Hand-over after the visit to a supplier of loading cells for machine-tool builders

They need a six-axis industrial robot arm to lift rough and finished workpieces in and out of machines. Their customers build the cell into their own lines, so every arm must bolt on and plug in alike. They expect 1,500 a year.

**What it must do**
- Carry 20 kg, with its centre of mass up to 75 mm ahead of the tool flange and 75 mm off the flange's axis.
- Reach at least 1.4 m, from the upright first axis to the wrist centre, and turn at least 160° each way on its foot.
- Move the three main joints at 130°/s or more, and the wrist joints at 300°/s or more.
- Return to a taught point within 0.1 mm.
- Stop against solid ends on the three main joints, even at full load and speed.
- Hold still when power fails. With the drives off, someone at the arm must be able to free one joint at a time.
- Still know its position after 12 months unplugged.

**What it must fit**
- Pedestal: three M16 bolts, two of them 520 mm apart and 450 mm behind the third. The pair has 35 mm locating sleeves. The foot may cover 800 × 700 mm.
- Tools: ISO 9409-1-50, six M6.
- Their cabinet: 400 V three-phase drives and 24 V, with one power and one signal cable plugged in at the rear of the foot.
- Their hall crane: 450 kg at most.

It works in coolant mist and chips, so IP54. Whatever wears in the joints must be a part we make or a standard size, for repairs years from now.

Our works is a foundry and machine shop that also cuts gears. It cannot grind teeth after hardening, and light-metal castings are used as cast.

---

**What 20 kg at full stretch asks**

1. **Links.** The shoulder stands 615 mm up and 100 mm ahead of axis 1. The lower arm is 705 mm long. The wrist centre lies 755 mm ahead of the elbow and 135 mm above it, so 767 mm away. Axis 3 stops at -60°, where the two links are still 20° out of line. They span 1,450 mm, so the reach is 1,550 mm.

2. **Loads.** The payload's centre is up to hypot(85 + 75, 75) = 177 mm from the wrist centre: 20 × 9.81 × 0.177 = 35 N m on axes 4 and 5. Axis 6 sees 20 × 9.81 × 0.075 = 15 N m. I estimate 320 N m about the elbow and 600 N m for lifting the lower arm with all it carries.

**Keeping the elbow light**

3. **A parallel rod drives the upper arm.** With a motor at the elbow, axis 2 would carry both moments: 600 + 320 = 920 N m, its whole lasting limit. A crank at the shoulder, a rod and the two arms form a parallelogram instead, so axis 3's moment goes straight to the frame.

4. **The rod sets the pins.** The crank is 115 mm long. At -60° it stands 65° from square to the rod, so the peak of 1,000 N m gives 1,000 / (0.115 × cos 65°) = 21 kN. That force acts 11.5 mm from the end of the 25 mm journal: 21,000 × 11.5 / 1,534 mm³ = 157 MPa. 42CrMo4, quenched and tempered, yields only above 650 MPa, but fatigue at the journal's sharp shoulder has to be worked out. The pins are shrunk through the whole of their levers.

5. **Gear cases flank the lower arm, motors outside.** The cases' inner walls are 200 mm apart and the arm's foot fills most of that. A motor 135 to 175 mm long has no room between them.

**Gears without ground teeth**

6. **Two spur stages in oil on each main axis.** Bought precision reducers would have less play, but they are neither our parts nor standard sizes. The wheels of these stages are carburised 16MnCr5. Eccentric rings shift the main countershafts by ±0.15 mm and the motors slide ±0.25 mm, to close up the play at each mesh's tightest place.

7. **Torque, in N m.** Motor figures are after gear losses; the controller caps them at the limits.

| Axis | Ratio | Steady need | Motor, lasting | Limit, lasting / peak |
|---|---|---|---|---|
| 1 | 129.8 | none | 771 | 600 / 1,200 |
| 2 | 111.7 | 600 | 929 | 920 / 2,200 |
| 3 | 111.7 | 320 | 663 | 600 / 1,000 |
| 4 | 50 | 35 | 71 | 55 / 100 |
| 5 | 52.5 | 35 | 69 | 50 / 80 |
| 6 | 40.25 | 15 | 51 | 24 / 36 |

Axis 1 only accelerates. At an estimated 140 kg m² for the stretched arm, 1,200 N m gives 8.6 rad/s².

8. **Bearings and hubs.** Taper rollers carry axis 1 and the large wheels. Each hub of axes 2 and 3 has eleven M10 screws at 47 kN on a 98 mm circle: 11 × 47,000 × 0.049 × 0.12 = 3,040 N m before it slips, 1.4 times the 2,200 N m peak. A torque wrench's scatter can use that up, so the screws must be tightened by angle. The elbow has spherical rollers, because the thrust of tapers would spring its open fork.

**A slim wrist with no cables**

9. **Motors 4 to 6 sit behind the elbow.** At the wrist their 8.4 kg would add 8.4 × 9.81 × 0.755 = 62 N m to axis 3. Two concentric shafts run through the forearm tube to bevel and spur gears in the wrist. No cable passes axes 4 to 6.

10. **Materials follow the load.** Lower arm, crank, rod and forearm tube are ductile iron. The tube's neck is 90 mm outside and 72 mm inside; the payload bends it by only 78 N m / 42 cm³ = 1.9 MPa, so strength doesn't set its size. Upper arm housing and wrist fork are A356, as iron would weigh 2.6 times as much. Since A356 stays as cast, the rod's lug is sized for about 60 MPa at peak. It yields at about 83 MPa; its fatigue life is still to be calculated.

**Turning all round with a cable inside**

11. **The large wheel of axis 1 stands still on a hollow axle.** The harness rises through its 50 mm bore and lies in one loose turn in the base. From the base's clamp to the lid, 1,150 mm take up ±180°. Motor 1 rides on the frame: with its box it is 173 mm long, and the base drum is 135 mm high.

12. **Stops.** A fixed stop would cost axis 1 part of its turn. A dog that swings ±39° lets it pass 180° before it runs into the base's rubber buffer. Lugs on the lower arm meet a buffer in each gear case 2° past axis 2's range. Rubber and polyurethane buffers end axis 3.

13. **Holding and remembering.** Every motor has a spring-applied brake and a resolver. Six sunken buttons at the rear release the brakes singly. They need the cabinet's 24 V, so each arm comes with a rechargeable 24 V pack for power cuts, to be kept charged beside the cell. With the cabinet's main switch off, the pack's plug takes the place of the power cable's at the foot and feeds only the buttons. One brake draws up to 0.5 A, so 1 Ah lasts 1 / 0.5 = 2 h. A 2.6 Ah battery keeps the turn counts: at an estimated 0.2 mA, 2,600 / 0.2 = 13,000 h, or 18 months.

**Making**
- Castings: sand moulds. Frame and upper arm housing need packages of cores. Most outer walls have draft, and milled joint faces carry 3 mm of stock. Between machining and assembly their edges are deburred by hand at a bench of its own, to spare hands from cuts and keep grit out of the gears, as the arm is painted whole.
- Large wheels: forged in one with their hollow shafts, then hobbed, carburised, and ground on the journals only. The wheels of the main axes' first stages are forged too, with thin webs.
- Small gears, shafts and pins: turned from bar or tube; seats ground.
- Flat plates and the cable bracket: laser-cut steel, with one bend in the bracket.
- Rear box: moulded PC-ABS, 3 mm walls, 1.5° draft.
- Buffers: pressed NBR.
- Bought: motors, connection boxes, bearings, seals, polyurethane buffer, plugs, cables, and the 24 V pack with its plug, which the model doesn't show. The motors' shaft ends are bored to our order.

**Assembly and service**
1. Build axis 1 into the frame from below, close the sump, bolt the axle to the base and add motor 1.
2. Set the lower arm between the cases. Push in axis 2's large wheel from outside, bolt it to the arm, and add countershaft, cover and motor.
3. Put in the crank with the rod, and build up axis 3's case in the same way. In each main gear train, the play is set and the eccentric rings are bonded.
4. Build the upper arm on a bench, hang it on the elbow pins and pin the rod.
5. Bolt on the wrist with four M8 screws.
6. Feed the harness up the axle, close the split lid and clamps, plug the boards, then shut the plates and rear box.
7. Leak-test, fill with oil, run in and calibrate. Board and battery are later changed through the base's rear window.

**Check against the brief**
- Payload 20 kg: met on steady torque; gear life to be tested.
- Reach: met, 1,550 mm. Turn: met, ±180°.
- Speed: set to 150°/s and at least 360°/s; to be tested. All three main motors must run faster than their power and torque imply, motor 1 the most: 3,245 rpm against 2,750. Even the 130°/s asked for takes motor 1 to 2,812 rpm, so motors 1 and 3 are ordered for up to 3,300 rpm on 400 V, and motor 2, which needs 2,793, for up to 3,000. If that takes faster windings, they draw more current, and the motor cables and the cabinet's drives must be checked for it.
- 0.1 mm: missed as an assured value. Play of 0.008 mm at axis 1's wheel is already 0.008 × 1,550 / 128 = 0.1 mm at the wrist, and run-out after hardening adds more. Approaching from one side, as ISO 9283 measures it, will help; to be tested. If 0.1 mm fails even so, axis 1 needs a second pinion braced against the first.
- Solid stops: missed on axes 1 and 3. Axis 1 brings 0.5 × 140 × 2.62² = 480 J. Over 14 mm of rubber that is at least 34 kN, 45 mm up a 25 mm pin: 34,000 × 45 / 1,534 = 1,000 MPa, which bends the unhardened pin. It needs a stronger pin and a thicker buffer, and dog and dowels must be sized to suit. The polyurethane buffer at axis 3's -60° end is good for an estimated 70% of full speed. After a harder hit, it and the rear box must be inspected. The buffer must take 1 / 0.7² = 2 times the energy; its new size and its force on the rod's lug have to be worked out. The new buffers and the other stops are to be tested.
- Holding: brakes to be tested. Their torque, on axis 2 at least 600 / 111.7 = 5.4 N m, must go into the motors' order. Release: met, by the cabinet's 24 V or, so that someone pinned in a power cut can be freed, by the pack that comes with the arm. Once freed, axis 2 or 3 drops: a sign by the buttons, not in the model yet, must say to sling the arm first.
- 12 months unplugged: 18 by estimate, to be tested.
- Mass: not shown. It is specified at 380 kg, but my link estimates add up to about 406 kg, too near the crane's 450 kg for a guess. It must be summed from the model's parts, and the specified figure put right.
- Foot: met, 724 × 600 mm. Bolt pattern, tool flange and rear plugs: met.
- IP54: lip seals, gaskets and foam; to be tested.
- Wearing parts: met for gears, bearings and seals. Missed for the motors' brakes, as the motors are built to our order. That order must call for brakes of a catalogue size that can be changed singly, perhaps in longer housings. The model below has neither these brakes nor the new stops for axes 1 and 3 nor the sign by the buttons yet, and all must be in before it is released.
- 1,500 a year: not costed. Many casting edges need deburring by hand, and the minutes this takes per arm have to be costed too.
- One restriction: past 60° on axis 2, the controller narrows axis 3 so that the wrist clears the base.

design.py (build123d, millimetres) builds the pieces and their assembly, and ends with product, the parts list, where each made piece names the folder of its shop programs. Its other words: bodies: what moves as one, the first standing still; joins: how the copies of a body hold; joints: a tree, each at 0 in the pose drawn; stops: copies that meet at the end of a range; loops: pins that close a linkage; couples: gears, screws, belts and cables; followers: pushed along until they touch; order: each copy with the way it comes from, and how far; show: about six seconds of the product at work; stands: false if it is held, hung or bolted down; mounted: what a wall, door or bench holds; pushed: stays until it is moved on; yearly: how many are made in a year; spec: the ratings, loads, sizes and flows of such a product; drives: what moves each axis; tools: tool points with their payload; harnesses: wires and cables with their ends, holds and runs, cut to length; tolerances: datums, sizes and fits that matter, by piece. Part 1 of 4:

FILE: design.py
"""It faces -x. Each link is drawn as it stands in the zero pose: x to the rear, y across, z up.
Shafts, gears, bearings and motors are drawn about their own z."""

from collections import namedtuple
from contextlib import contextmanager
from math import acos, atan2, cos, degrees, dist, hypot, pi, radians, sin, sqrt, tan

from build123d import *


# A turned shape: where it starts along z, then (diameter, up to z) for each step outside and inside.
Round = namedtuple("Round", "start outside inside", defaults=[()])
Teeth = namedtuple("Teeth", "module count shift start end")
Bevel = namedtuple("Bevel", "module count face bore hub back end")
Key = namedtuple("Key", "width length sunk form", defaults=["A"])
Ring = namedtuple("Ring", "bore outside width cup", defaults=[0])  # cup: the width of a taper bearing's outer ring
# A machined feature of a face that looks along `way` and lies at `level`. Spots are in the other two coordinates.
# kind: seat (a bored fit), ground (a ground one), bore, spot (a flat for a head), drill, jig (a blind hole drilled in one), ream, tap;
# face and lap (a groove all round), whose spots are the circles of an outline.
Cut = namedtuple("Cut", "kind way level spots d depth above cored frame", defaults=[0, 0, 0, 0, Location()])


def polar(radius, angle, centre=(0, 0)):
    return centre[0] + radius * cos(radians(angle)), centre[1] + radius * sin(radians(angle))


def bolt_circle(diameter, count, first=0, centre=(0, 0)):
    return [polar(diameter / 2, first + 360 * k / count, centre) for k in range(count)]


def paired(*spots):
    """Spots or circles, with their mirror images across the first coordinate's axis."""
    return [*spots, *[(a, -b, *rest) for a, b, *rest in spots if abs(b) > 1e-6]]


def abreast(*spots):
    """Spots or circles, with their mirror images across the second coordinate's axis."""
    return [*spots, *[(-a, *rest) for a, *rest in spots]]


def grown(circles, by):
    return [(a, b, r + by) for a, b, r in circles]


def oblong(a0, a1, b0, b1, corner):
    return [(a, b, corner) for a in (a0 + corner, a1 - corner) for b in (b0 + corner, b1 - corner)]


def zero_mark(way, level, spot, frame=Location()):
    """A drilled dot. Two face each other across each joint when it stands at zero, and the turn counts are set by them."""
    return Cut("jig", way, level, [spot], 3, 3, frame=frame)


def tip(teeth):
    return teeth.module * (teeth.count + 2 + 2 * teeth.shift)


def centres(one, other):
    return one.module * (one.count + other.count) / 2


def between(motor, to_output, to_motor, side):
    """Where a countershaft stands, from its distances to the output at the origin and to the motor."""
    span = hypot(*motor)
    opening = acos((to_output**2 + span**2 - to_motor**2) / (2 * to_output * span))
    return polar(to_output, degrees(atan2(motor[1], motor[0]) + side * opening))


# ---------------------------------------------------------------- Axes

SHOULDER = (-100, 615)
LOWER_ARM, ELBOW_DROP, FOREARM, FLANGE_FACE = 705, 135, 755, 85
CRANK, CRANK_DIP = 115, 5  # the short side of the parallelogram
POSE = {1: 0, 2: -25, 3: 58, 4: 0, 5: 0, 6: 0}  # axis 3 counts from the lower arm
RANGE = {1: (-180, 180), 2: (-100, 110), 3: (-60, 65), 4: (-200, 200), 5: (-120, 120), 6: (-400, 400)}
# With axis 2 past 60 degrees the controller narrows axis 3 to 45 degrees, and evenly on to 18 at the end, so that the wrist clears the base.
SPEED = {1: 150, 2: 150, 3: 150, 4: 360, 5: 360, 6: 450}
# N m at the joint, lasting and peak, to which the controller limits each motor. Teeth, keys, pins and bearings are sized for these.
TORQUE_LIMIT = {1: (600, 1200), 2: (920, 2200), 3: (600, 1000), 4: (55, 100), 5: (50, 80), 6: (24, 36)}

# ---------------------------------------------------------------- Shop sizes and standard parts

STOCK, DRAFT, LEAD_IN = 3, 2, 0.5
K5, M5, TIGHT, SLIP = 0.01, 0.025, 0.03, 0.03  # on a shaft: in a small and a large bearing, in a press fit, and off it in a slip fit
N7, P7 = 0.02, 0.04  # off a bearing's seat; off a roller bearing's in aluminium, or where it turns under its load
P5 = 0.02  # on a pinion's shank in the H6 bore of its motor's shaft; this fit alone holds it endwise
MINIATURE = 0.008  # on the shaft and off the seat of a bearing under 20 across
N6 = 0.015  # on the shank of a diamond pin
BOND = 0.02  # play for retaining compound, where no anvil could back a bearing's ring for the press
# Play is closed up at assembly, at the tightest place of a turn: the main countershafts by eccentric rings, the first stages by sliding
# their motors, the bevels by shims. The wrist's idlers and the countershaft of axis 4 are picked by tooth thickness.
PRESSURE_ANGLE, BACKLASH = 20, 0.004
ECCENTRIC, MOTOR_SLIDE = 0.15, 0.25  # each way
CENTRE = [(0, 0)]
PITCH = {3: 0.5, 4: 0.7, 5: 0.8, 6: 1, 8: 1.25, 10: 1.5, 12: 1.75, 14: 1.5}
TAP_DRILL = {3: 2.5, 4: 3.3, 5: 4.2, 6: 5, 8: 6.8, 10: 8.5, 12: 10.2, 14: 12.5}
PLUG_THREAD = 14  # M14 x 1.5, for the oil plugs
CLEAR = {3: 3.4, 4: 4.5, 5: 5.5, 6: 6.6, 8: 9, 10: 11, 12: 13.5}
HEAD = {3: (5.5, 2.5), 4: (7, 3), 5: (8.5, 4), 6: (10, 5), 8: (13, 6), 10: (16, 8), 12: (18, 10)}  # ISO 4762
DRILL_POINT, JIG_POINT, TAP_RUNOUT = 140, 118, 2  # degrees; pitches of drilled hole under a thread

BEARINGS = {
    "32928": Ring(140, 190, 32, 25), "32924": Ring(120, 165, 29, 23), "32918": Ring(90, 125, 23, 18),
    "32916": Ring(80, 110, 20, 16), "32914": Ring(70, 100, 20, 16), "22205": Ring(25, 52, 18),
    "30204": Ring(20, 47, 15.25, 12), "BS2 2205": Ring(25, 52, 23), "61828": Ring(140, 175, 18),
    "61808": Ring(40, 52, 7), "61906": Ring(30, 47, 9), "6201": Ring(12, 32, 10),
    "6002": Ring(15, 32, 9), "6001": Ring(12, 28, 8), "698": Ring(8, 19, 6), "HK1412": Ring(14, 20, 12),
}
BEARING_KIND = {"2": "spherical roller bearing", "3": "taper roller bearing", "B": "sealed spherical roller bearing", "6": "C3 ball bearing", "H": "needle bearing"}
SEALED = dict.fromkeys(("61828", "61906"), "-2RS, sealed on both sides and greased for life")  # these stand outside the oil
TAPER_20, CUP_20 = BEARINGS["30204"][2:]
SHIM, SHIMS = 0.5, {12: 18, 20: 28, 25: 35, 28: 36, 40: 45, 70: 80, 80: 90}  # bore: outside; peeled to set preload and bevel play
SEALS = {
    "Axle seal": Ring(140, 170, 12), "Tower seal": Ring(70, 90, 10), "Arm shaft seal": Ring(120, 150, 12),
    "Crank shaft seal": Ring(120, 140, 10), "Tube seal": Ring(110, 130, 12), "Tilt seal": Ring(40, 47, 4),
    "Spindle seal": Ring(28, 40, 7), "Grease seal": Ring(80, 100, 10), "Outer shaft seal": Ring(30, 47, 7), "Inner shaft seal": Ring(14, 20, 3),
}
SEAL_OVERSIZE, LIP_UNDERSIZE = 0.3, 0.8
CAP_DEEP, ELBOW_CAP = 7, 47  # sealing caps
CORD, CORD_GAP = 1.5, 1.15  # the motors' O-rings, free and squeezed
FOAM, FOAM_GAP, FOAM_WIDE = 3, 2, 5  # foam seals, free and squeezed
KEY_6, KEY_5, KEY_4, LONG_KEY_4, KEY_3 = Key(6, 22, 3.5), Key(5, 10, 3, "B"), Key(4, 10, 2.5), Key(4, 20, 2.5), Key(3, 12, 1.8)  # DIN 6885
KEY_ROOM = 0.3
DIAMOND_LAND, DIAMOND_WAIST = 0.2, 0.75  # of a diamond pin's diameter, as in DIN 6321 C

# ---------------------------------------------------------------- Gears of axis 1, 129.8 : 1, and of axes 2 and 3, 111.7 : 1
# z counts outward from the robot's middle plane; on axis 1 upward from TRAIN_1_Z.

TRAIN_1_Z = 77
AXLE_TEETH, COUNTER_PINION_TEETH = Teeth(2, 128, -0.4, 148, 182), Teeth(2, 12, 0.4, 143, 184)
OUTPUT_TEETH, ARM_PINION_TEETH = Teeth(2.5, 101, -0.4, 140, 182), Teeth(2.5, 11, 0.4, 135, 184)  # at the same centres
COUNTER_TEETH, MAIN_PINION_TEETH = Teeth(1.25, 146, -0.4, 184, 202), Teeth(1.25, 12, 0.4, -46, -25)
LAST_STAGE, FIRST_STAGE = centres(OUTPUT_TEETH, ARM_PINION_TEETH), centres(COUNTER_TEETH, MAIN_PINION_TEETH)
HUB_FACE, INNER_SEAT, CASE_FACE, MOTOR_FACE, OUTER_SEAT = 92, 109, 180, 228, 218
CASE_BOSSES, COUNTER_SEAT = ARM_PINION_TEETH.start, 212
HUB_PILOT, HOLLOW, HUB_SPOTS = 70, 50, bolt_circle(98, 12)
HUB_DOWEL, HUB_BOLTS = HUB_SPOTS[:1], HUB_SPOTS[1:]  # class 12.9 at 47 kN each, on dry faces: they slip at 3000 N m
OUTPUT_WHEEL = Round(HUB_FACE - 4, [(HUB_PILOT - SLIP, HUB_FACE), (120 + M5, 138), (136, OUTPUT_TEETH.start),
                                    (tip(OUTPUT_TEETH), OUTPUT_TEETH.end), (78, OUTER_SEAT - SHIM), (70 + M5, 238)], [(HOLLOW, 238)])
HUB_BOLT_SEAT = 152
OUTPUT_WHEEL_CUTS = [Cut("spot", "+Z", HUB_BOLT_SEAT, HUB_BOLTS, 17, above=OUTPUT_TEETH.end - HUB_BOLT_SEAT),
                     Cut("drill", "+Z", HUB_BOLT_SEAT, HUB_BOLTS, CLEAR[10], 61), Cut("ream", "-Z", HUB_FACE, HUB_DOWEL, 10, 14)]
BASE_TOP, AXLE_SEATS, AXLE_PILOT = 160, (188, 312), 90
AXLE_BOLTS, AXLE_DOWEL = bolt_circle(115, 12, 15), [(57.5, 0)]
AXLE_FOOT = BASE_TOP - TRAIN_1_Z
AXLE_WHEEL = Round(AXLE_FOOT - 4, [(AXLE_PILOT - SLIP, AXLE_FOOT), (140 + M5, 143), (156, AXLE_TEETH.start),
                                   (tip(AXLE_TEETH), AXLE_TEETH.end), (80, AXLE_SEATS[1] - TRAIN_1_Z - SHIM), (70 + M5, 270)], [(HOLLOW, 270)])
AXLE_WHEEL_CUTS = [Cut("tap", "-Z", AXLE_FOOT, AXLE_BOLTS, 12, 22), Cut("ream", "-Z", AXLE_FOOT, AXLE_DOWEL, 10, 14)]
OUTPUT_WEB, AXLE_WEB, COUNTER_WEB = (74, 112, 12), (86, 114, 9), (28, 78, 5)  # forged hollows: from radius, to radius, depth
COUNTER_BORE, ARM_COUNTER_BORE = 20, 23  # each wheel's seat is as thick as the root of the pinion beside it allows
COUNTERSHAFT, ARM_COUNTERSHAFT = [Round(teeth.start - 15, [(20 + fit, teeth.start), (tip(teeth), teeth.end), *seat, (20 + K5, COUNTER_SEAT + 14)])
                                  for teeth, fit, seat in ((COUNTER_PINION_TEETH, K5, []), (ARM_PINION_TEETH, -BOND, [(ARM_COUNTER_BORE + K5, COUNTER_SEAT - 1)]))]
# On axis 1 the countershaft's upper bearing stands above the oil: it is packed with grease, which a Nilos ring under its cone keeps in
NILOS_SHEET, NILOS_FLAT, NILOS_LIP, NILOS_DISH = 0.3, 33, 46, 3
COUNTER_WHEEL, ARM_COUNTER_WHEEL = [Round(COUNTER_TEETH.start, [(tip(COUNTER_TEETH), COUNTER_TEETH.end), (bore + 20, end - 2.5), (bore + 11, end)], [(bore - TIGHT, end)])
                                    for bore, end in ((COUNTER_BORE, COUNTER_SEAT - SHIM - NILOS_SHEET), (ARM_COUNTER_BORE, COUNTER_SEAT - SHIM))]
COUNTER_KEY, ARM_COUNTER_KEY = [(KEY_6, d, 198) for d in (COUNTER_BORE, ARM_COUNTER_BORE)]  # key, shaft diameter, middle along z
# Both cups of a countershaft sit in eccentric rings, thick side toward +y at mid-travel. A pin spanner turns them alike, and they are then bonded.
RING_SEAT, RING_BORE, SPANNER_HOLES = 56, 47 - N7, abreast(polar(25.7, 30))
ECCENTRIC_RING = Round(0, [(RING_SEAT - SLIP, CUP_20)], [(RING_BORE - 2 * ECCENTRIC, CUP_20)])  # before the bore is ground off centre
ECCENTRIC_RING_CUTS = [Cut("jig", "+Z", CUP_20, SPANNER_HOLES, 2.5, 4)]
MAIN_PINION = Round(-46, [(tip(MAIN_PINION_TEETH), -25), (12 + P5, 5)])
MAIN_PINION_KEY = (LONG_KEY_4, 12, -9)

# ---------------------------------------------------------------- Motors: the flange face is z = 0
# Their supplier builds them for this robot, with a shaft end bored to H6, and tapped holes for the connection box, clamps and studs.

Motor = namedtuple("Motor", "square flange length pilot circle screw shaft nose rated peak cap", defaults=[0])
# A main motor's resolver stands in a cap inside the connection box, which leaves that much more of the case to the stator.
TURN_MOTOR = Motor(100, 12, 135, 95, 115, 8, 24, 25, 6.25, 15, 20)  # IEC flange FF115; torques in N m
ARM_MOTOR = TURN_MOTOR._replace(length=175, rated=8.75, peak=22)
WRIST_MOTOR = Motor(70, 8, 144, 60, 75, 5, 16, 24, 1.5, 4)  # IEC flange FF75
MAIN_MOTORS = {1: (TURN_MOTOR, "-X"), 2: (ARM_MOTOR, "+Y"), 3: (TURN_MOTOR, "-Y")}  # with the side of the box that has the socket
PILOT_LONG, BOX_HIGH, BOX_REACH, RESOLVER_CAP = 4, 35, 62, [(0, 0, 28)]
MOTOR_BOX, BOX_SCREWS, BOX_SCREW_SEAT = [(0, 0, 51), (BOX_REACH, 0, 51)], bolt_circle(84, 3), 27
PLUG_SEAT, PLUG_LONG = 53, 26

# ---------------------------------------------------------------- Base

BASE_WALL, DRUM_HIGH, FOOT_HIGH, BOX_TOP, BASE_REAR, BOX_HALF, PANEL_LEAN = 11, 135, 48, 182, 448, 198, 21
DRUM = [(0, 0, 258), *paired((210, 140, 52))]
REAR_FEET, FRONT_FOOT = paired((210, 260)), (-240, 0)  # M16 floor bolts; 35 H8 seats for locating sleeves
GASKET_THICK, GASKET_GAP = 1.2, 1  # free and squeezed
PANEL = Pos(BASE_REAR - 95 * tan(radians(PANEL_LEAN)), 0, 95) * Rot(0, 90 - PANEL_LEAN, 0) * Pos(0, 0, GASKET_GAP)
PANEL_OUTLINE, PANEL_WINDOW = paired((58, 158, 10), (-58, 158, 10)), paired((38, 138, 12), (-38, 138, 12))
PANEL_SCREWS, PANEL_THICK = paired((59, 155), (-59, 155), (59, 0), (-59, 0)), 4
FLOOR_PLATE_Z, LEDGE_TOP, SHEET = 10, 17, 2
FLOOR_PLATE = paired((-100, 95, 85), (385, 150, 30))  # it lies under a ledge, on a foam strip in a groove
FLOOR_GROOVE, FLOOR_OPENING = grown(FLOOR_PLATE, -15), grown(FLOOR_PLATE, -21)
FLOOR_SCREWS = paired((-178, 0), (-155, 150), (-50, 173), (100, 173), (250, 173), (401, 166), (408, 0))
MOTOR_1_AT = polar(190, -15)  # beside the rod, which sinks past it when the arm lies back
COUNTER_1_AT = between(MOTOR_1_AT, LAST_STAGE, FIRST_STAGE, 1)
COUNTER_1_ANGLE = degrees(atan2(COUNTER_1_AT[1], COUNTER_1_AT[0]))
STOP_AT, STOP_SEAT = polar(217, COUNTER_1_ANGLE + 180), 136
STOP_PIN, STOP_PIN_DEPTH = 25, 38  # a steel pin inside each round buffer
MARK_1_ANGLE = -98
BASE_EYE, EARTH_BOLT = (-185, 120), (345, 148)
BASE_CUTS = [
    Cut("face", "-Z", 0, [(0, 0, 285), *paired((215, 255, 55), (420, 170, 45))], above=STOCK),
    Cut("drill", "-Z", 0, [*REAR_FEET, FRONT_FOOT], 18.5, FOOT_HIGH + 3),
    Cut("seat", "-Z", 0, REAR_FEET, 35, 12),
    *[Cut("lap", "-Z", FLOOR_PLATE_Z - STOCK, grown(FLOOR_PLATE, by), 20, STOCK) for by in (-16, -8)],
    Cut("lap", "-Z", FLOOR_PLATE_Z, FLOOR_GROOVE, FOAM_WIDE + 1, FOAM_GAP),
    Cut("tap", "-Z", FLOOR_PLATE_Z, FLOOR_SCREWS, 5, 12),
    Cut("spot", "-Z", 128, AXLE_BOLTS, 20, above=5),
    Cut("face", "+Z", BASE_TOP, [(0, 0, 100)], above=STOCK),
    Cut("seat", "+Z", BASE_TOP, CENTRE, AXLE_PILOT, 5, cored=64),
    Cut("drill", "+Z", BASE_TOP, AXLE_BOLTS, CLEAR[12], 33),
    Cut("ream", "+Z", BASE_TOP, AXLE_DOWEL, 10, 12),
    Cut("spot", "+Z", FOOT_HIGH, [*REAR_FEET, FRONT_FOOT], 38, above=4),
    Cut("bore", "+Z", STOP_SEAT + 7, [STOP_AT], 58, 7),
    Cut("seat", "+Z", STOP_SEAT, [STOP_AT], STOP_PIN - N7, STOP_PIN_DEPTH),
    Cut("spot", "+Z", STOP_SEAT, [BASE_EYE], 24, above=6),
    Cut("tap", "+Z", STOP_SEAT, [BASE_EYE], 8, 20),
    zero_mark("+Z", 148, polar(158, MARK_1_ANGLE))._replace(d=10, depth=6),
    Cut("spot", "+Z", BOX_TOP - 1, [EARTH_BOLT], 24, above=2),
    Cut("tap", "+Z", BOX_TOP - 1, [EARTH_BOLT], 8, 14),
]
PANEL_THREADS = Cut("tap", "+Z", -GASKET_GAP, PANEL_SCREWS, 5, 14, frame=PANEL)

# ---------------------------------------------------------------- Frame and its covers

FRAME_FOOT, DECK, TOWER_TOP, BRACKET_SEAT, APRON_TOP, CASE_BACK = 220, 300, 348, 318, 400, 100
RING_1_AT = polar(ECCENTRIC, COUNTER_1_ANGLE + 90, COUNTER_1_AT)
SUMP = [(0, 0, 156), (*COUNTER_1_AT, 118), (*MOTOR_1_AT, 78)]
SUMP_WALL = 22
SUMP_SCREWS = [*[polar(145, a) for a in range(90, 271, 36)], *[polar(107, a, COUNTER_1_AT) for a in (88, 45, 0)],
               *[polar(67, a, MOTOR_1_AT) for a in (-10, -75)], (100, -133)]
SUMP_DOWELS = [polar(145, 180), polar(107, 22, COUNTER_1_AT)]
NECK = [(FRAME_FOOT - STOCK, -160, 160, 150), (300, -163, 160, 146), (400, -196, 162, 112), (480, -226, 163, 72), (560, -248, 164, 40)]  # z, front, half width, corner
TRAIN_LEAN = 23  # the gears of axes 2 and 3 stand in a line that leans forward from plumb
COUNTER_AT, MOTOR_AT = (LAST_STAGE, 0), (LAST_STAGE + FIRST_STAGE, 0)  # along and across that line
CASE = [(0, 0, 165), (*COUNTER_AT, 126), (*MOTOR_AT, 76)]
CASE_ROOM = [(0, 0, 136), (*COUNTER_AT, 98), (*MOTOR_AT, 42)]
COVER_SCREWS = paired(*[polar(149, 180 - 34 * k) for k in range(4)], (121, 119), (210, 86), (299, 0))
COVER_DOWELS = paired((168, 106))
COVER_SCREW_SEAT, COVER_CEILING, COVER_CROWN = 205, 208, 263
COVER_BOSSES = paired((-25, 107, 11))
CASE_PLUGS = [polar(114, 0, SHOULDER), (-24, 378)]  # level and drain, in each case's inner wall
LUG_AT = (42, 755)
# A buffer on a pin in each case's inner wall ends axis 2 both ways, a little past its range
ARM_STOP, ARM_BUFFER_R, OVERTRAVEL = (144, -30), 22, 2  # radius and angle from the axis
ARM_STOP_AT = polar(*ARM_STOP, SHOULDER)


def on_case(spots):
    """Spots or circles of a gear case, as x and z of the frame."""
    return [(*polar(v, TRAIN_LEAN, polar(u, TRAIN_LEAN - 90, SHOULDER)), *rest) for u, v, *rest in spots]


def motor_seat(motor, way, level, at, wall, thread):
    """The pilot has room to slide toward its wheel; the O-ring seals on the flange's face."""
    floor = PILOT_LONG + 0.5
    return [Cut("bore", way, level, [at], motor.pilot + 4, CORD_GAP), Cut("bore", way, level - CORD_GAP, [at], motor.pilot + 2 * MOTOR_SLIDE, floor - CORD_GAP),
            Cut("bore", way, level - floor, [at], motor.shaft + 8, wall - PILOT_LONG),
            Cut("tap", way, level, bolt_circle(motor.circle, 4, 45, at), motor.screw, thread)]


def blind_seat(size, way, level, at, depth, cored=0, d=None):
    """A bearing's seat, and under it a relief that frees the inner ring. d: of a ring round the bearing."""
    ring, floor = BEARINGS[size], level - depth * int(way[0] + "1")
    relief = round(ring.outside - (ring.outside - ring.bore) / 4)
    fit = N7 if ring.outside > 20 else MINIATURE
    return [Cut("seat", way, level, [at], d or ring.outside - fit, depth, 0, cored), Cut("bore", way, floor, [at], relief, 1, 0, cored)]


def case_cuts(side):
    way, floor = "+Y" if side > 0 else "-Y", INNER_SEAT - 4 * (side > 0)
    return [
        Cut("face", way, side * CASE_FACE, grown([*on_case(CASE), (*LUG_AT, 26)], 2), above=STOCK),
        Cut("ground", way, side * 137, [SHOULDER], 165 - N7, 137 - floor, cored=140),
        Cut("ground", way, side * floor, [SHOULDER], 150, floor - 95, cored=140),
        *blind_seat("30204", way, side * CASE_BOSSES, on_case([(LAST_STAGE, -side * ECCENTRIC)])[0], TAPER_20, d=RING_SEAT),
        Cut("seat", way, side * CASE_BOSSES, [ARM_STOP_AT], STOP_PIN - N7, CASE_BOSSES - CASE_BACK + 1),
        Cut("tap", way, side * (CASE_BACK + 10), CASE_PLUGS, PLUG_THREAD, 13),
        Cut("tap", way, side * CASE_FACE, on_case(COVER_SCREWS), 10, 18),
        Cut("ream", way, side * CASE_FACE, on_case(COVER_DOWELS), 8, 10),
        Cut("tap", way, side * CASE_FACE, [LUG_AT], 12, 21),
    ]


BRACKET_SCREWS, SUMP_FILLER = [(56, -64), (84, -64)], (170, 85)
TOWER_SCREWS, GROMMET_HOLE = bolt_circle(104, 4, 45), 38  # the split lid over the hollow axle
# The axle's upper bearing stands above the oil: it is packed with grease between two seals, and fed by a nipple
TOWER_SEAT = 298
GREASE_WAY = Cut("tap", "+X", 65, [(0, 335)], 6, 19, frame=Rot(0, 0, 20))
MARK_2_ANGLE = 110
FRAME_HOLES = [GREASE_WAY, zero_mark("+X", 163.5, (-113, 0), Pos(SHOULDER[0], 0, SHOULDER[1]) * Rot(0, -MARK_2_ANGLE, 0))]
RATING_PAD = oblong(160, 225, 240, 268, 3)  # x, z
FRAME_CUTS = [
    Cut("face", "-Z", FRAME_FOOT, grown(SUMP, 12), above=STOCK),
    Cut("seat", "-Z", TOWER_SEAT, CENTRE, 100 - N7, AXLE_SEATS[1] + 20 - TOWER_SEAT, cored=80),
    *blind_seat("30204", "-Z", 286, RING_1_AT, 3 + TAPER_20, d=RING_SEAT),
    Cut("tap", "-Z", FRAME_FOOT, SUMP_SCREWS, 8, 17),
    Cut("ream", "-Z", FRAME_FOOT, SUMP_DOWELS, 8, 11),
    *case_cuts(-1), *case_cuts(1),
    Cut("bore", "+Z", TRAIN_1_Z + MOTOR_FACE + 17, [MOTOR_1_AT], 140, 17),
    *motor_seat(TURN_MOTOR, "+Z", TRAIN_1_Z + MOTOR_FACE, MOTOR_1_AT, 19, 22),
    Cut("bore", "+Z", TOWER_TOP + STOCK, CENTRE, 130, STOCK, cored=80),
    Cut("seat", "+Z", TOWER_TOP, CENTRE, 90, 17, cored=80),
    Cut("tap", "+Z", TOWER_TOP, TOWER_SCREWS, 4, 10),
    Cut("tap", "+Z", DECK, [SUMP_FILLER], PLUG_THREAD, 17),
    Cut("tap", "+Z", BRACKET_SEAT, BRACKET_SCREWS, 6, 15),
]
SUMP_COVER_FOOT, SUMP_SCREW_SEAT, DRAIN_AT = 170, 209, (120, -95)
# A dog hangs under the sump, opposite the base's buffer. The buffer swings it against one of two dowels,
# so that axis 1 has its whole turn and runs into the rubber just past each end
DOG_LONG, DOG_R, DOG_THICK, DOG_SWING, DOG_PIVOT, DOG_WASHER, DOG_BOSS, DOG_SEAT = 85, 22, 8, 39, 28, 3, 187, 188.5
DOG_PLAY, DOG_DOWEL_DEEP = 0.8, 20  # the end play covers what plate and washer may be over size
DOG_Z = DOG_SEAT - DOG_WASHER - DOG_THICK - DOG_PLAY
DOG_DOWELS = [polar(DOG_R + 8, COUNTER_1_ANGLE + side * (DOG_SWING + 90), polar(50, COUNTER_1_ANGLE + side * DOG_SWING, COUNTER_1_AT)) for side in (1, -1)]
DOG_PIN = Round(DOG_Z - 4, [(40, DOG_Z), (DOG_PIVOT - 0.3, DOG_SEAT), (25 + TIGHT, DOG_SEAT + 11.5)])
SUMP_COVER_MARK = zero_mark("+X", 156.5, (0, 214.5), Rot(0, 0, MARK_1_ANGLE))
SUMP_COVER_CUTS = [
    Cut("face", "+Z", FRAME_FOOT, grown(SUMP, 2), above=STOCK),
    Cut("ground", "+Z", FRAME_FOOT, CENTRE, 190 - N7, 32, cored=156),
    Cut("seat", "+Z", AXLE_SEATS[0], CENTRE, 170, 16, cored=156),
    *blind_seat("30204", "+Z", FRAME_FOOT, RING_1_AT, TAPER_20, d=RING_SEAT),
    Cut("drill", "+Z", FRAME_FOOT, SUMP_SCREWS, CLEAR[8], 14),
    Cut("ream", "+Z", FRAME_FOOT, SUMP_DOWELS, 8, 14),
    Cut("tap", "+Z", FRAME_FOOT, [DRAIN_AT], PLUG_THREAD, 16),
    Cut("spot", "-Z", SUMP_SCREW_SEAT, SUMP_SCREWS, 15, above=3),
    Cut("spot", "-Z", SUMP_SCREW_SEAT, [DRAIN_AT], 22, above=3),
    Cut("bore", "-Z", DOG_BOSS, [COUNTER_1_AT], 42, DOG_SEAT - DOG_BOSS),
    Cut("seat", "-Z", DOG_SEAT, [COUNTER_1_AT], 25, 12),
    Cut("ream", "-Z", DOG_BOSS, DOG_DOWELS, 16, DOG_DOWEL_DEEP),
]
CASE_COVER_CUTS = [
    Cut("face", "-Z", CASE_FACE, grown(CASE, 2), above=STOCK),
    *blind_seat("32914", "-Z", OUTER_SEAT - 2, (0, 0), 22, cored=86),
    *blind_seat("30204", "-Z", COVER_CEILING, (LAST_STAGE, ECCENTRIC), COUNTER_SEAT + TAPER_20 - COVER_CEILING, d=RING_SEAT),
    Cut("drill", "-Z", CASE_FACE, COVER_SCREWS, CLEAR[10], 26),
    Cut("ream", "-Z", CASE_FACE, COVER_DOWELS, 8, 11),
    Cut("face", "+Z", MOTOR_FACE, paired((209, 30, 27), (269, 30, 27)), above=STOCK),
    *motor_seat(ARM_MOTOR, "+Z", MOTOR_FACE, MOTOR_AT, 21, 15),
    Cut("spot", "+Z", COVER_SCREW_SEAT, COVER_SCREWS[:6] + COVER_SCREWS[7:], 23, above=36),
    Cut("spot", "+Z", COVER_SCREW_SEAT, COVER_SCREWS[6:7], 17, above=26),
]
SUPPORT_SEAT = 72
BEARING_CARRIER = Round(SUPPORT_SEAT, [(140 + M5, 90), (150 + TIGHT, INNER_SEAT - 4), (164, INNER_SEAT)], [(124, 97), (140, INNER_SEAT - 1), (146, INNER_SEAT)])

# ---------------------------------------------------------------- Lower arm, crank and rod: axis 2 is the origin

ARM_ROWS = [  # z, front, rear, half width, corner
    (0, -98, 96, 86, 14), (70, -133, 58, 86, 20), (140, -149, 24, 84, 30), (210, -148, 15, 79, 34), (280, -144, 14, 75, 34),
    (350, -139, 13, 72, 34), (420, -133, 12, 70, 33), (490, -122, 11, 69, 31), (560, -94, 11, 69, 24), (630, -62, 15, 70, 16), (700, -40, 36, 71, 12),
]
ARM_WALL, FOOT_BOSS, FOOT_GAP, ELBOW_BOSS, ELBOW_GAP, ELBOW_HALF = 8, 103, 62, 45, 45, 75
ARM_THROAT = (575, -72, -8, 42, 26)  # the hollow narrows to this row, so that the walls swell into the elbow's cheeks
# The elbow's bearings put no thrust on cheeks and ears. They are packed with grease, and shimmed 0.1 past their end play
ELBOW_BEARING = BEARINGS["22205"]
ELBOW_SEAT = ELBOW_HALF - ELBOW_BEARING.width
BUFFER = Pos(-88, 0, 484) * Rot(0, 27, 0)
BUFFER_HALF, BUFFER_SEAT = 72, 42
# Just past the other end of axis 3, the rod's lug lands on a buffer in a recess behind the far cheek
LUG_BUFFER, LUG_BUFFER_HIGH, LUG_BUFFER_STUD = 30, 10, 20
LUG_BUFFER_X, LUG_BUFFER_Y, LUG_BUFFER_Z = 6, 60, 605
LUG_BUFFER_PAD = oblong(LUG_BUFFER_X - 18, LUG_BUFFER_X + 8, LUG_BUFFER_Z - 18, LUG_BUFFER_Z + 18, 5)
LUG_RECESS = oblong(LUG_BUFFER_X, 60, LUG_BUFFER_Z - 40, 662, 20)
LUG_BUFFER_THREAD = Cut("tap", "+X", LUG_BUFFER_X, [(LUG_BUFFER_Y, LUG_BUFFER_Z)], 8, LUG_BUFFER_STUD + 1)
ARM_CLIPS = [(-65, 120), (-32, 610)]
LANDING = [(85, 10), (152, 10), (150, 18), (70, 52)]  # a lug on each cheek for each end of axis 2: along its buffer's radius, and back from the buffer
LOWER_ARM_MARKS = [zero_mark("-Y", -83.5, polar(172, MARK_2_ANGLE)), zero_mark("-Y", -71, polar(56, -100, (0, LOWER_ARM)))]
LOWER_ARM_CUTS = [
    Cut("face", "+Y", HUB_FACE - 2, [(0, 0, FOOT_BOSS + 2)], above=STOCK),
    Cut("ground", "+Y", HUB_FACE - 2, CENTRE, 175 - P7, 18, cored=160),
    Cut("face", "+Y", ELBOW_HALF, [(0, LOWER_ARM, ELBOW_BOSS + 2)], above=STOCK),
    Cut("seat", "+Y", ELBOW_HALF, [(0, LOWER_ARM)], ELBOW_BEARING.outside - N7, ELBOW_BEARING.width, cored=40),
    Cut("seat", "+Y", ELBOW_SEAT, [(0, LOWER_ARM)], ELBOW_CAP, 13, cored=40),
    Cut("face", "-Y", -HUB_FACE, [(0, 0, FOOT_BOSS + 2)], above=STOCK),
    Cut("seat", "-Y", -HUB_FACE, CENTRE, HUB_PILOT, 5, cored=HOLLOW - 4),
    Cut("tap", "-Y", -HUB_FACE, HUB_BOLTS, 10, 34),
    Cut("ream", "-Y", -HUB_FACE, HUB_DOWEL, 10, 12),
    Cut("face", "-Y", -ELBOW_HALF, [(0, LOWER_ARM, ELBOW_BOSS + 2)], above=STOCK),
    Cut("seat", "-Y", -ELBOW_HALF, [(0, LOWER_ARM)], ELBOW_BEARING.outside - N7, ELBOW_BEARING.width, cored=40),
    Cut("seat", "-Y", -ELBOW_SEAT, [(0, LOWER_ARM)], ELBOW_CAP, 13, cored=40),
    Cut("tap", "-Y", -86, ARM_CLIPS[:1], 6, 27),
    Cut("tap", "-Y", -71, ARM_CLIPS[1:], 6, 29),
    *[Cut("tap", way, side * BUFFER_HALF, [(BUFFER.position.X, BUFFER.position.Z)], 6, 15) for way, side in (("+Y", 1), ("-Y", -1))],
]
LEVER_FACE, LEVER_BACK, ROD_SIDES, SHANK_SIDE, ROD_EYE, ROD_HALF = 33, 60, (4, 30), 10, 36, 16
ROD_BEARING_Y, CRANK_EYE, CRANK_SHANK, ROD_SHANK, ROD_PIN_HEAD = 7, 34, 36, 32, 97
ROD_MIDDLE = ROD_BEARING_Y + BEARINGS["BS2 2205"].width / 2
CRANK_CUTS = [
    Cut("face", "-Y", LEVER_FACE, [(0, 0, 64), (CRANK, 0, CRANK_EYE + 2)], above=STOCK),
    Cut("seat", "-Y", LEVER_FACE, [(CRANK, 0)], CRANK_SHANK, LEVER_BACK - LEVER_FACE + 1),
    Cut("face", "+Y", HUB_FACE, [(0, 0, 62)], above=STOCK),
    Cut("seat", "+Y", HUB_FACE, CENTRE, HUB_PILOT, 5, cored=44),
    Cut("tap", "+Y", HUB_FACE, HUB_BOLTS, 10, 23),
    Cut("ream", "+Y", HUB_FACE, HUB_DOWEL, 10, 12),
]
ROD_ENDS = [(0, 0), (0, LOWER_ARM)]
ROD_CUTS = [Cut("face", "+Y", ROD_SIDES[1], [*[(*end, ROD_EYE + 2) for end in ROD_ENDS], (0, LOWER_ARM / 2, ROD_EYE + 8)], above=STOCK),
            Cut("seat", "+Y", ROD_SIDES[1], ROD_ENDS, 52 - P7, ROD_SIDES[1] - ROD_BEARING_Y, cored=42)]
# Each pin is chilled and shrunk through the whole of its lever, for the rod's 21 kN. The caps are wider than the bearings, so that the rod can't leave them.
ROD_JOURNAL = (25 + K5, ROD_SIDES[1])
ROD_CAP_R, ROD_CAP_THICK, ROD_CAP_SEAT = 28, 4, ROD_SIDES[0] - 1.5
CRANK_PIN = Round(ROD_CAP_SEAT + 0.5, [ROD_JOURNAL, (ROD_SHANK, LEVER_FACE - 2), (40, LEVER_FACE), (CRANK_SHANK + K5 + TIGHT, LEVER_BACK - 0.5)])
ROD_PIN = Round(CRANK_PIN.start, [ROD_JOURNAL, (ROD_SHANK + M5, ROD_PIN_HEAD), (40, ROD_PIN_HEAD + 3)])
ROD_PIN_CUTS = [Cut("tap", "-Z", CRANK_PIN.start, CENTRE, 10, 15)]
EAR_INSIDE, EAR_FACE = 79, 102
ELBOW_PIN = Round(ELBOW_SEAT, [(ELBOW_BEARING.bore - BOND, ELBOW_HALF + SHIM), (38 - SLIP, EAR_FACE), (84, EAR_FACE + 9)])
ELBOW_SCREWS = bolt_circle(60, 4, 45)
ELBOW_PIN_CUTS = [Cut("spot", "+Z", EAR_FACE + 3, ELBOW_SCREWS, 11, above=6), Cut("drill", "+Z", EAR_FACE + 3, ELBOW_SCREWS, CLEAR[6], 4)]

# ---------------------------------------------------------------- Upper arm: the origin is on axis 4, over the elbow

ELBOW = (0, -ELBOW_DROP)
ROD_PIN_AT = polar(CRANK, -CRANK_DIP, ELBOW)
# A keel between the lower arm's cheeks and a bridge to the far ear box in the rod's lug
KEEL_ROOT, KEEL_SIDES = [(-160, -78, 8), (-24, -80, 6), (-24, -153, 6)], (-10, 42)
KEEL = [(-70, -112, 16), (*ELBOW, 30), (86, -104, 8), (53, -121, 16)]
ROD_LUG = [(*ROD_PIN_AT, 29), (115, -129, 32), (61, -107, 10), (68, -138, 16)]  # as cast, it bears the rod's peak force at about 60 MPa
NOSE, GEAR_FLOOR, PLATE_FACE, PLATE_BACK, TUBE_END, WRIST_JOINT = -268, -72, -14, 8, -70, -577
TUBE_SEATS = (-253, -93)
GEAR_BOX = abreast((48, 62, 58), (45, -28, 55))
GEAR_BOX_WALL = 11
PLATE_SCREWS, PLATE_DOWELS = abreast((46, 114), (100, 62), (94, -20), (42, -77)), abreast((97, 22))
# Axis 4, 50 : 1
TUBE_TEETH, SMALL_COUNTER_PINION_TEETH = Teeth(1.5, 90, -0.4, -68, -49), Teeth(1.5, 12, 0.4, -70, -46)
SMALL_COUNTER_TEETH = Teeth(1, 80, -0.4, -28, -18)
SHORT_PINION_TEETH, LONG_PINION_TEETH = Teeth(1, 12, 0.4, -37, -24), Teeth(1, 12, 0.4, -51, -24)
TUBE_BOLTS, TUBE_DOWEL = bolt_circle(64, 6, 30), [(32, 0)]
TUBE_WHEEL = Round(-73 + SHIM, [(92, -68), (tip(TUBE_TEETH), -49)], [(80 + K5 + SLIP, TUBE_END), (43, -49)])
TUBE_WHEEL_CUTS = [Cut("spot", "+Z", -56, TUBE_BOLTS, 11, above=7), Cut("drill", "+Z", -56, TUBE_BOLTS, CLEAR[6], 15),
                   Cut("ream", "+Z", -49, TUBE_DOWEL, 5, 22)]
SMALL_COUNTERSHAFT = Round(-79.5, [(12 - BOND, GEAR_FLOOR), (15, -70), (tip(SMALL_COUNTER_PINION_TEETH), -46), (15, -28), (12 + K5, -6.5)])
SMALL_COUNTER_WHEEL = Round(-28, [(tip(SMALL_COUNTER_TEETH), -18), (19, PLATE_FACE)], [(12 - 0.02, PLATE_FACE)])
SMALL_COUNTER_KEY = (KEY_4, 12, -21)
SHORT_PINION = Round(SHORT_PINION_TEETH.start, [(tip(SHORT_PINION_TEETH), -24), (9 + P5, -5)])
LONG_PINION = SHORT_PINION._replace(start=LONG_PINION_TEETH.start)
WRIST_PINION_KEY = (KEY_3, 9, -13.5)
# Drive shafts of axes 5 and 6: z counts back from the wrist's cross shafts
CROSS_AT = 105
SHAFT_ZERO = CROSS_AT - FOREARM
OUTER_GEAR_TEETH, INNER_GEAR_TEETH = Teeth(1, 90, -0.4, 608, 618), Teeth(1, 69, -0.4, 622, 632)
# Lip seals at both ends of the tube and between the shafts keep the wrist's oil apart from that of axis 4, and the tube dry
OUTER_SHAFT_SEATS, SHAFT_SEAT_DEEP, NEEDLE_SEAL_END = (77, 563), 17, 43
OUTER_SHAFT = Round(27.5, [(28 - SLIP, 39 + SHIM), (30 + K5, OUTER_SHAFT_SEATS[0] + 9), (32, OUTER_SHAFT_SEATS[1]), (30 + K5, 603), (28 - SLIP, 621.5)],
                    [(20 - N7, NEEDLE_SEAL_END), (18, 621.5)])
CIRCLIP_GROOVE = (26.6, 618, 1.6)  # DIN 471 28: diameter, from z, width
OUTER_SHAFT_KEYS = [(KEY_4, 28, 33.4), (KEY_4, 28, 610)]
OUTER_GEAR = Round(603, [(39, 608), (tip(OUTER_GEAR_TEETH), 618)], [(28, 618)])
INNER_SHAFT = Round(15, [(12 + K5, 26.5 + SHIM), (14 + K5, NEEDLE_SEAL_END + 2), (16, 622), (12 + K5, 643.5)])  # hardened where the needles run
INNER_SHAFT_KEYS = [(KEY_4, 12, 20.9), (KEY_4, 12, 629)]
INNER_GEAR = Round(622, [(tip(INNER_GEAR_TEETH), 632), (19, 636)], [(12 + K5 + SLIP, 636)])
MOTOR_DROP = 18
WRIST_MOTORS_AT = {4: (0, 56),
                   5: (sqrt(centres(OUTER_GEAR_TEETH, LONG_PINION_TEETH) ** 2 - MOTOR_DROP**2), -MOTOR_DROP),
                   6: (-sqrt(centres(INNER_GEAR_TEETH, SHORT_PINION_TEETH) ** 2 - MOTOR_DROP**2), -MOTOR_DROP)}
COUNTER_4_AT = between(WRIST_MOTORS_AT[4], centres(TUBE_TEETH, SMALL_COUNTER_PINION_TEETH), centres(SMALL_COUNTER_TEETH, SHORT_PINION_TEETH), -1)
LOAD_PAD, LOAD_PAD_FACE = paired((-168, 24, 11), (-104, 24, 11)), 90
FILLER_AT, FILLER_SEAT = (-42, -40), 118
SIDE_PLUGS = [Cut("tap", "+Z", 58, [(-38, 0)], PLUG_THREAD, 18, frame=Pos(0, -48, 62) * Rot(42, 0, 0)),  # level and drain of axis 4
              Cut("tap", "-Y", -103, [(-38, 16)], PLUG_THREAD, 18)]
ARM_HOUSING_HOLES = [*SIDE_PLUGS, zero_mark("-Z", -48, (0, -86), Pos(0, 0, -ELBOW_DROP) * Rot(0, 10, 0)), zero_mark("+Z", 78, (NOSE + 7, 0))]


def ear_cuts(side):
    way = "+Y" if side > 0 else "-Y"
    return [Cut("bore", way, side * (EAR_FACE + STOCK), [ELBOW], 98, STOCK),
            Cut("seat", way, side * EAR_FACE, [ELBOW], 38, 24),
            Cut("tap", way, side * EAR_FACE, bolt_circle(60, 4, 45, ELBOW), 6, 15),
            Cut("tap", way, side * LOAD_PAD_FACE, [circle[:2] for circle in LOAD_PAD], 6, 9)]


ARM_HOUSING_CUTS = [
    Cut("face", "+X", PLATE_FACE, GEAR_BOX, above=STOCK),
    Cut("seat", "+X", GEAR_FLOOR, CENTRE, 110 - P7, 21, cored=98),
    *blind_seat("6001", "+X", GEAR_FLOOR, COUNTER_4_AT, 8),
    Cut("tap", "+X", PLATE_FACE, PLATE_SCREWS, 5, 15),
    Cut("ream", "+X", PLATE_FACE, PLATE_DOWELS, 5, 8),
    Cut("face", "-X", NOSE, [(0, 0, 80)], above=STOCK),
    Cut("seat", "-X", NOSE, CENTRE, 130, 13, cored=112),
    Cut("seat", "-X", NOSE + 13, CENTRE, 125 - P7, 25, cored=112),
    *ear_cuts(-1),
    Cut("bore", "-Y", LEVER_FACE - STOCK, [ROD_PIN_AT], 56, STOCK),
    *ear_cuts(1),
    Cut("bore", "+Y", ROD_PIN_HEAD + STOCK, [ROD_PIN_AT], 42, STOCK),
    Cut("seat", "+Y", ROD_PIN_HEAD, [ROD_PIN_AT], ROD_SHANK, ROD_PIN_HEAD - LEVER_FACE + 1),
    Cut("spot", "+Z", FILLER_SEAT, [FILLER_AT], 22, above=4),
    Cut("tap", "+Z", FILLER_SEAT, [FILLER_AT], PLUG_THREAD, 14),
]
MOTOR_PLATE_CUTS = [
    Cut("face", "-X", PLATE_FACE, grown(GEAR_BOX, 2), above=STOCK),
    *blind_seat("6001", "-X", PLATE_FACE, (0, 0), 8), *blind_seat("6001", "-X", PLATE_FACE, COUNTER_4_AT, 8),
    Cut("drill", "-X", PLATE_FACE, PLATE_SCREWS, CLEAR[5], 23),
    Cut("ream", "-X", PLATE_FACE, PLATE_DOWELS, 5, 9),
    Cut("face", "+X", PLATE_BACK, grown(GEAR_BOX, 2), above=STOCK),
    *[cut for at in WRIST_MOTORS_AT.values() for cut in motor_seat(WRIST_MOTOR, "+X", PLATE_BACK, at, 22, 9.3)],
]
REAR_BOX = [*abreast((52, 55, 46)), (52, -25, 46), (-36, -130, 30), (-68, -130, 30)]
REAR_BOX_END, REAR_BOX_WALL, SPACER_LONG = 227, 3, 70
REAR_COVER_HIGH = SPACER_LONG - FOAM_GAP + REAR_BOX_WALL
MOTOR_STUD, CABLE_ENTRY = (0, 27), (-36, -128)
POST, POST_HIGH, POST_THREAD_Z, POST_INSET = 10, 24, 19, 8.6  # behind the two screws in the rear cover's side
COVER_POSTS = [Pos(*polar(r - POST_INSET, angle, at)) * Rot(0, 0, angle) for at, r, angle in (((-52, 55), 46, 120), ((-68, -118), 30, 180))]
REAR_COVER_HOLES = [Cut("drill", "+X", POST_INSET, [(0, POST_THREAD_Z - FOAM_GAP)], CLEAR[4], 5, frame=post) for post in COVER_POSTS]

# ---------------------------------------------------------------- Forearm tube, along z as the upper arm's x

WRIST_R, WRIST_PILOT = 66, 100
WRIST_BOLTS, WRIST_DOWEL = bolt_circle(114, 4, 45), [(0, 57)]
TUBE_SKIN = [(WRIST_R, -565), (49, -565), (49, -561), (45, -557), (45, -534), (51.5, -520), (55, -274)]  # radius, z: flange, neck and taper
TUBE_FRONT = Round(WRIST_JOINT - 4, [(WRIST_PILOT - SLIP, WRIST_JOINT), (2 * WRIST_R, -565)])
TUBE_REAR = Round(-274, [(110, -254), (104, TUBE_SEATS[0]), (90 + M5, -228), (86, -95), (80 + K5, TUBE_END)])
TUBE_MARK = zero_mark("+Y", 55.5, (0, NOSE - 8))
TUBE_CORE = [(21, -559), (36, -547), (36, -528), (43, -516), (46, -285), (33, -262), (33, -112), (21, -94)]
FOREARM_TUBE_CUTS = [
    Cut("face", "+Z", TUBE_END, [(0, 0, 45)], above=STOCK),
    Cut("seat", "+Z", TUBE_END, CENTRE, 47 - N7, SHAFT_SEAT_DEEP, cored=40), Cut("tap", "+Z", TUBE_END, TUBE_BOLTS, 6, 13), Cut("ream", "+Z", TUBE_END, TUBE_DOWEL, 5, 8),
    Cut("face", "-Z", TUBE_FRONT.start, [(0, 0, 55)], above=STOCK),
    Cut("seat", "-Z", TUBE_FRONT.start, CENTRE, 47 - N7, SHAFT_SEAT_DEEP, cored=40), Cut("drill", "-Z", WRIST_JOINT, WRIST_BOLTS, CLEAR[8], 13),
    Cut("ream", "-Z", WRIST_JOINT, WRIST_DOWEL, 5, 8),
]

# ---------------------------------------------------------------- Wrist: the origin is where axes 4, 5 and 6 meet
# Axis 5 is geared 52.5 : 1 and axis 6 40.25 : 1

FORK_GAP, CHAMBER_HALF, POCKET_FLOOR, FORK_FACE, FORK_END = 33, 36.5, 47, 63, WRIST_JOINT + FOREARM
WRIST_WHEEL_TEETH, IDLER_TEETH, CROSS_TEETH = Teeth(1.25, 84, 0.4, 49, 61), Teeth(1.25, 36, -0.4, 49, 61), Teeth(1.25, 12, 0.4, 47, 62)
IDLER_AT = centres(WRIST_WHEEL_TEETH, IDLER_TEETH)
PEAR = [(0, 0, 68), (CROSS_AT, 0, 36)]
PEAR_SCREWS = paired(polar(62, 160), polar(62, 115), polar(62, 70), (72, 42), polar(30, 45, (CROSS_AT, 0)))
PEAR_DOWELS = [(-62, 0), (CROSS_AT + 30, 0)]
# The four bevels in the fork's chamber can't be backed up for a press: they slide onto their keys, and are bonded with retaining compound.
MITRE = Bevel(2, 18, 7, 12 + K5 + SLIP, 19, 22, 26.5)
SPINDLE_MITRE = MITRE._replace(bore=15 - 0.02, hub=22)  # the last pair, which carries the whole torque of axis 6
TILT_BEVEL_WHEEL = Bevel(2, 32, 9, MITRE.bore, 19, 35, 39)
TILT_BEVEL_PINION = TILT_BEVEL_WHEEL._replace(bore=28, hub=39)
CROSS_SHAFT = Round(15, [(12 + K5, POCKET_FLOOR), (tip(CROSS_TEETH), 62), (11, FORK_FACE), (8 + MINIATURE, 68.5)])
CROSS_SHAFT_KEYS = [(KEY_4, 12, 20.9), (KEY_4, 12, 33.2)]
MITRE_SPACER = Round(MITRE.end, [(18, 39)], [(12.2, 39)])
IDLER_SEAT, IDLER_FLOOR, IDLER_SPACER = 50, POCKET_FLOOR - 1.5, 2.8  # the spacer stays 0.2 under the cover

IDLER = Round(49, [(tip(IDLER_TEETH), 61)], [(28, IDLER_SEAT), (32 - N7, 61)])
IDLER_PIN = Round(37.5, [(10 + TIGHT, IDLER_FLOOR), (17, IDLER_SEAT), (12 - MINIATURE, FORK_FACE - 0.5), (10 - SLIP, FORK_FACE + 4)])  # held by fork and cover
TILT_HALF, TILT_NOSE, CAP_END, PILOT_SEAT = 31, 58, 72, 8
TILT_BOLTS, TILT_DOWELS = bolt_circle(24, 4, 45), bolt_circle(24, 2, 90)
TILT_DOWEL_ZONE = 0.02  # both dowels carry torque, so both are round: each pair of holes is reamed in one set-up, to this position
TILT_WHEEL = Round(TILT_HALF - 2, [(40 - BOND, POCKET_FLOOR + SHIM), (45, 49), (tip(WRIST_WHEEL_TEETH), 61)])
TILT_WHEEL_CUTS = [Cut("spot", "+Z", 56, TILT_BOLTS, 9.5, above=5), Cut("drill", "+Z", 56, TILT_BOLTS, CLEAR[5], 28),
                   Cut("ream", "-Z", TILT_WHEEL.start, TILT_DOWELS, 5, 9)]
# The trunnion slides in at any angle, and is bonded. Two cone-point screws bear on the edge of its groove, against the mitre gear's thrust.
TRUNNION = Round(22.6, [(40 - BOND, POCKET_FLOOR), (45, 48.5)], [(32 - K5, 44.5), (28, 48.5)])
TRUNNION_GROOVE, SET_SCREW_AT, SET_SCREW_TIP = (37, 24.5, 4), 26, 19.1  # diameter, from z, width
SET_SCREW_THREADS = [Cut("tap", way, side * 32, [(0, -SET_SCREW_AT)], 5, 14) for way, side in (("+Z", 1), ("-Z", -1))]
# Warmed and shrunk on: the fit alone carries 100 N m.
ROLL_WHEEL = Round(44.5, [(22, 45.5), (26, 49), (tip(WRIST_WHEEL_TEETH), 61)], [(SPINDLE_MITRE.bore, 59), (24, 61)])
MITRE_SHAFT = Round(-PILOT_SEAT - 6, [(8 - BOND, -PILOT_SEAT), (12, 14.5), (15 + K5, 59), (22, 62)])  # borne on both sides of its gear
MITRE_SHAFT_KEYS = [(KEY_5, 15, 20), (KEY_5, 15, 51)]
# Tool flange ISO 9409-1-50-6-M6: 63 h8 outside, 31.5 H8 recess, 6 H7 pin hole
TOOL_FLANGE = Round(15, [(15 + K5, 27.6), (20 + K5, TILT_NOSE), (28, 74), (63, FLANGE_FACE)], [(0, FLANGE_FACE - 6), (31.5, FLANGE_FACE)])
TOOL_FLANGE_KEY, END_WASHER = MITRE_SHAFT_KEYS[0], 2.5
TOOL_FLANGE_CUTS = [Cut("tap", "+Z", FLANGE_FACE, bolt_circle(50, 6, 30), 6, 13), Cut("ream", "+Z", FLANGE_FACE, [(25, 0)], 6, 12),
                    Cut("tap", "-Z", TOOL_FLANGE.start, CENTRE, 5, 9)]
MARK_5_ANGLE = 32
FLANGE_MARK, NOSE_CAP_MARK = zero_mark("-Y", -32, (0, FLANGE_FACE - 7))._replace(depth=1.5), zero_mark("+Z", 31.5, (-TILT_NOSE - 7, 0))
TILT_HOUSING_HOLES = [*SET_SCREW_THREADS, zero_mark("+Z", 32.5, (-31.5 / tan(radians(MARK_5_ANGLE)), -26))]
FORK_MARK = zero_mark("-X", -69.5, (-38, 0), Rot(0, MARK_5_ANGLE, 0))
# The spindle's cups meet back to back, clamped between the seat's floor and a ring under the nose cap.
CUP_RING, SPINDLE_SEAT = TAPER_20 - CUP_20, TAPER_20 + CUP_20
NOSE_SQUARE, CAP_SCREWS = paired(*abreast((25, 25, 6))), paired(*abreast((25.5, 25.5)))
TILT_HOUSING_CUTS = [
    Cut("face", "-Y", -TILT_HALF, [(0, 0, 35), *paired((-44, 15, 25))], above=STOCK),
    Cut("seat", "-Y", -TILT_HALF, CENTRE, 40, TILT_HALF + PILOT_SEAT), *blind_seat("698", "-Y", PILOT_SEAT, (0, 0), 6),
    Cut("face", "+Y", TILT_HALF, [(0, 0, 35), *paired((-44, 15, 25))], above=STOCK),
    Cut("seat", "+Y", TILT_HALF, CENTRE, 40 - BOND + SLIP, 2),
    Cut("tap", "+Y", TILT_WHEEL.start, TILT_BOLTS, 5, 10), Cut("ream", "+Y", TILT_WHEEL.start, TILT_DOWELS, 5, 8),
    Cut("face", "-X", -TILT_NOSE, paired(*abreast((16, 16, 25))), above=STOCK + 1),
    Cut("seat", "-X", -TILT_NOSE, CENTRE, 47 - N7, SPINDLE_SEAT), Cut("bore", "-X", SPINDLE_SEAT - TILT_NOSE, CENTRE, 41, CUP_RING + 15.9),
    Cut("tap", "-X", -TILT_NOSE, CAP_SCREWS, 4, 8),
]
NOSE_CAP_CUTS = [
    Cut("face", "+X", -TILT_NOSE, paired(*abreast((16, 16, 25))), above=STOCK), Cut("seat", "+X", -TILT_NOSE, CENTRE, 40, 16),
    Cut("drill", "+X", -TILT_NOSE, CAP_SCREWS, CLEAR[4], 11), Cut("spot", "-X", -TILT_NOSE - 10, CAP_SCREWS, 14, above=5),
]


def cheek_cuts(side):
    way = "+Y" if side > 0 else "-Y"
    return [
        Cut("face", way, side * FORK_FACE, [(0, 0, 72), (FORK_END, 0, 40)], above=STOCK + 1),
        Cut("seat", way, side * POCKET_FLOOR, CENTRE, 52 - N7, 7), Cut("seat", way, side * 40, CENTRE, 47, 8),
        Cut("seat", way, side * POCKET_FLOOR, [(CROSS_AT, 0)], 28 - N7, 8), Cut("bore", way, side * 39, [(CROSS_AT, 0)], 24, 4),
        Cut("spot", way, side * IDLER_FLOOR, [(IDLER_AT, 0)], 20, above=3), Cut("ream", way, side * IDLER_FLOOR, [(IDLER_AT, 0)], 10, 10.5),
        Cut("tap", way, side * FORK_FACE, PEAR_SCREWS, 4, 10), Cut("ream", way, side * FORK_FACE, PEAR_DOWELS, 4, 6),
    ]


WRIST_PLUG = [(158, 0)]  # axis 4 turns it up to fill and down to drain
WRIST_FORK_CUTS = [
    *cheek_cuts(1), Cut("drill", "+Y", FORK_FACE, WRIST_PLUG, 10, 28), Cut("tap", "+Y", FORK_FACE, WRIST_PLUG, PLUG_THREAD, 11), *cheek_cuts(-1),
    Cut("face", "+X", FORK_END, [(0, 0, WRIST_R + 2)], above=STOCK), Cut("seat", "+X", FORK_END, CENTRE, WRIST_PILOT, 5, cored=70),
    Cut("tap", "+X", FORK_END, WRIST_BOLTS, 8, 16), Cut("ream", "+X", FORK_END, WRIST_DOWEL, 5, 9),
]
WRIST_COVER_CUTS = [
    Cut("face", "-Z", FORK_FACE, grown(PEAR, 2), above=STOCK), *blind_seat("698", "-Z", FORK_FACE, (CROSS_AT, 0), 6),
    Cut("seat", "-Z", FORK_FACE, [(IDLER_AT, 0)], 10, 4.5),
    Cut("drill", "-Z", FORK_FACE, PEAR_SCREWS, CLEAR[4], 5), Cut("ream", "-Z", FORK_FACE, PEAR_DOWELS, 4, 11),
    Cut("spot", "+Z", FORK_FACE + 4, PEAR_SCREWS, 8, above=8),
]

# ---------------------------------------------------------------- Electrics

BOARD_THICK, STANDOFF = 1.6, 12
MEASURING_BOARD, MEASURING_BOARD_AT = (80, 170), (300, 0)  # board and battery are changed through the rear window, with an angled key
MEASURING_BOARD_HOLES = paired(*abreast((35, 80)), (35, 0))
RESOLVER_SOCKETS = {1: -63, 2: -40, 3: -17, 4: 17, 5: 40, 6: 63}  # y on the board, by axis
BRAKE_AMPS = {1: 0.5, 2: 0.5, 3: 0.5, 4: 0.3, 5: 0.3, 6: 0.3}
BRAKE_BOARD, BRAKE_BOARD_AT = (84, 84), (0, 103)
BRAKE_BOARD_HOLES = paired(*abreast((37, 37)))
BRAKE_BUTTONS = [(x, y) for x in (-27, 27) for y in (-20, 0, 20)]
BUTTON_HOLE, BUTTON_SEAL = 8, paired(*abreast((32, 25, 4)))
GUARD, GUARD_THICK, GUARD_SCREWS, FINGER_HOLE = paired(*abreast((35, 28, 5))), 6, paired((0, 20)), 14  # each button lies 2 deep in a well of its own
BATTERY_AT, BATTERY_SCREWS = (300, -136), abreast((38, 0))
POWER_SOCKET_AT, POWER_SOCKET_SCREWS, POWER_CUTOUT = (0, -10), paired(*abreast((16, 51.5))), (36, 86)  # housing size 16 B
SIGNAL_SOCKET_AT, SIGNAL_SOCKET_SCREWS = (-12, -120), bolt_circle(40, 4, 45)
EARTH_STUD_AT = (32, -90)
BRACKET_Y, BRACKET_THICK, TRUNK_CLAMP_Z = -80, 3, 385
BRACKET_FOOT = (44, 96, -54)  # from x, to x, to y
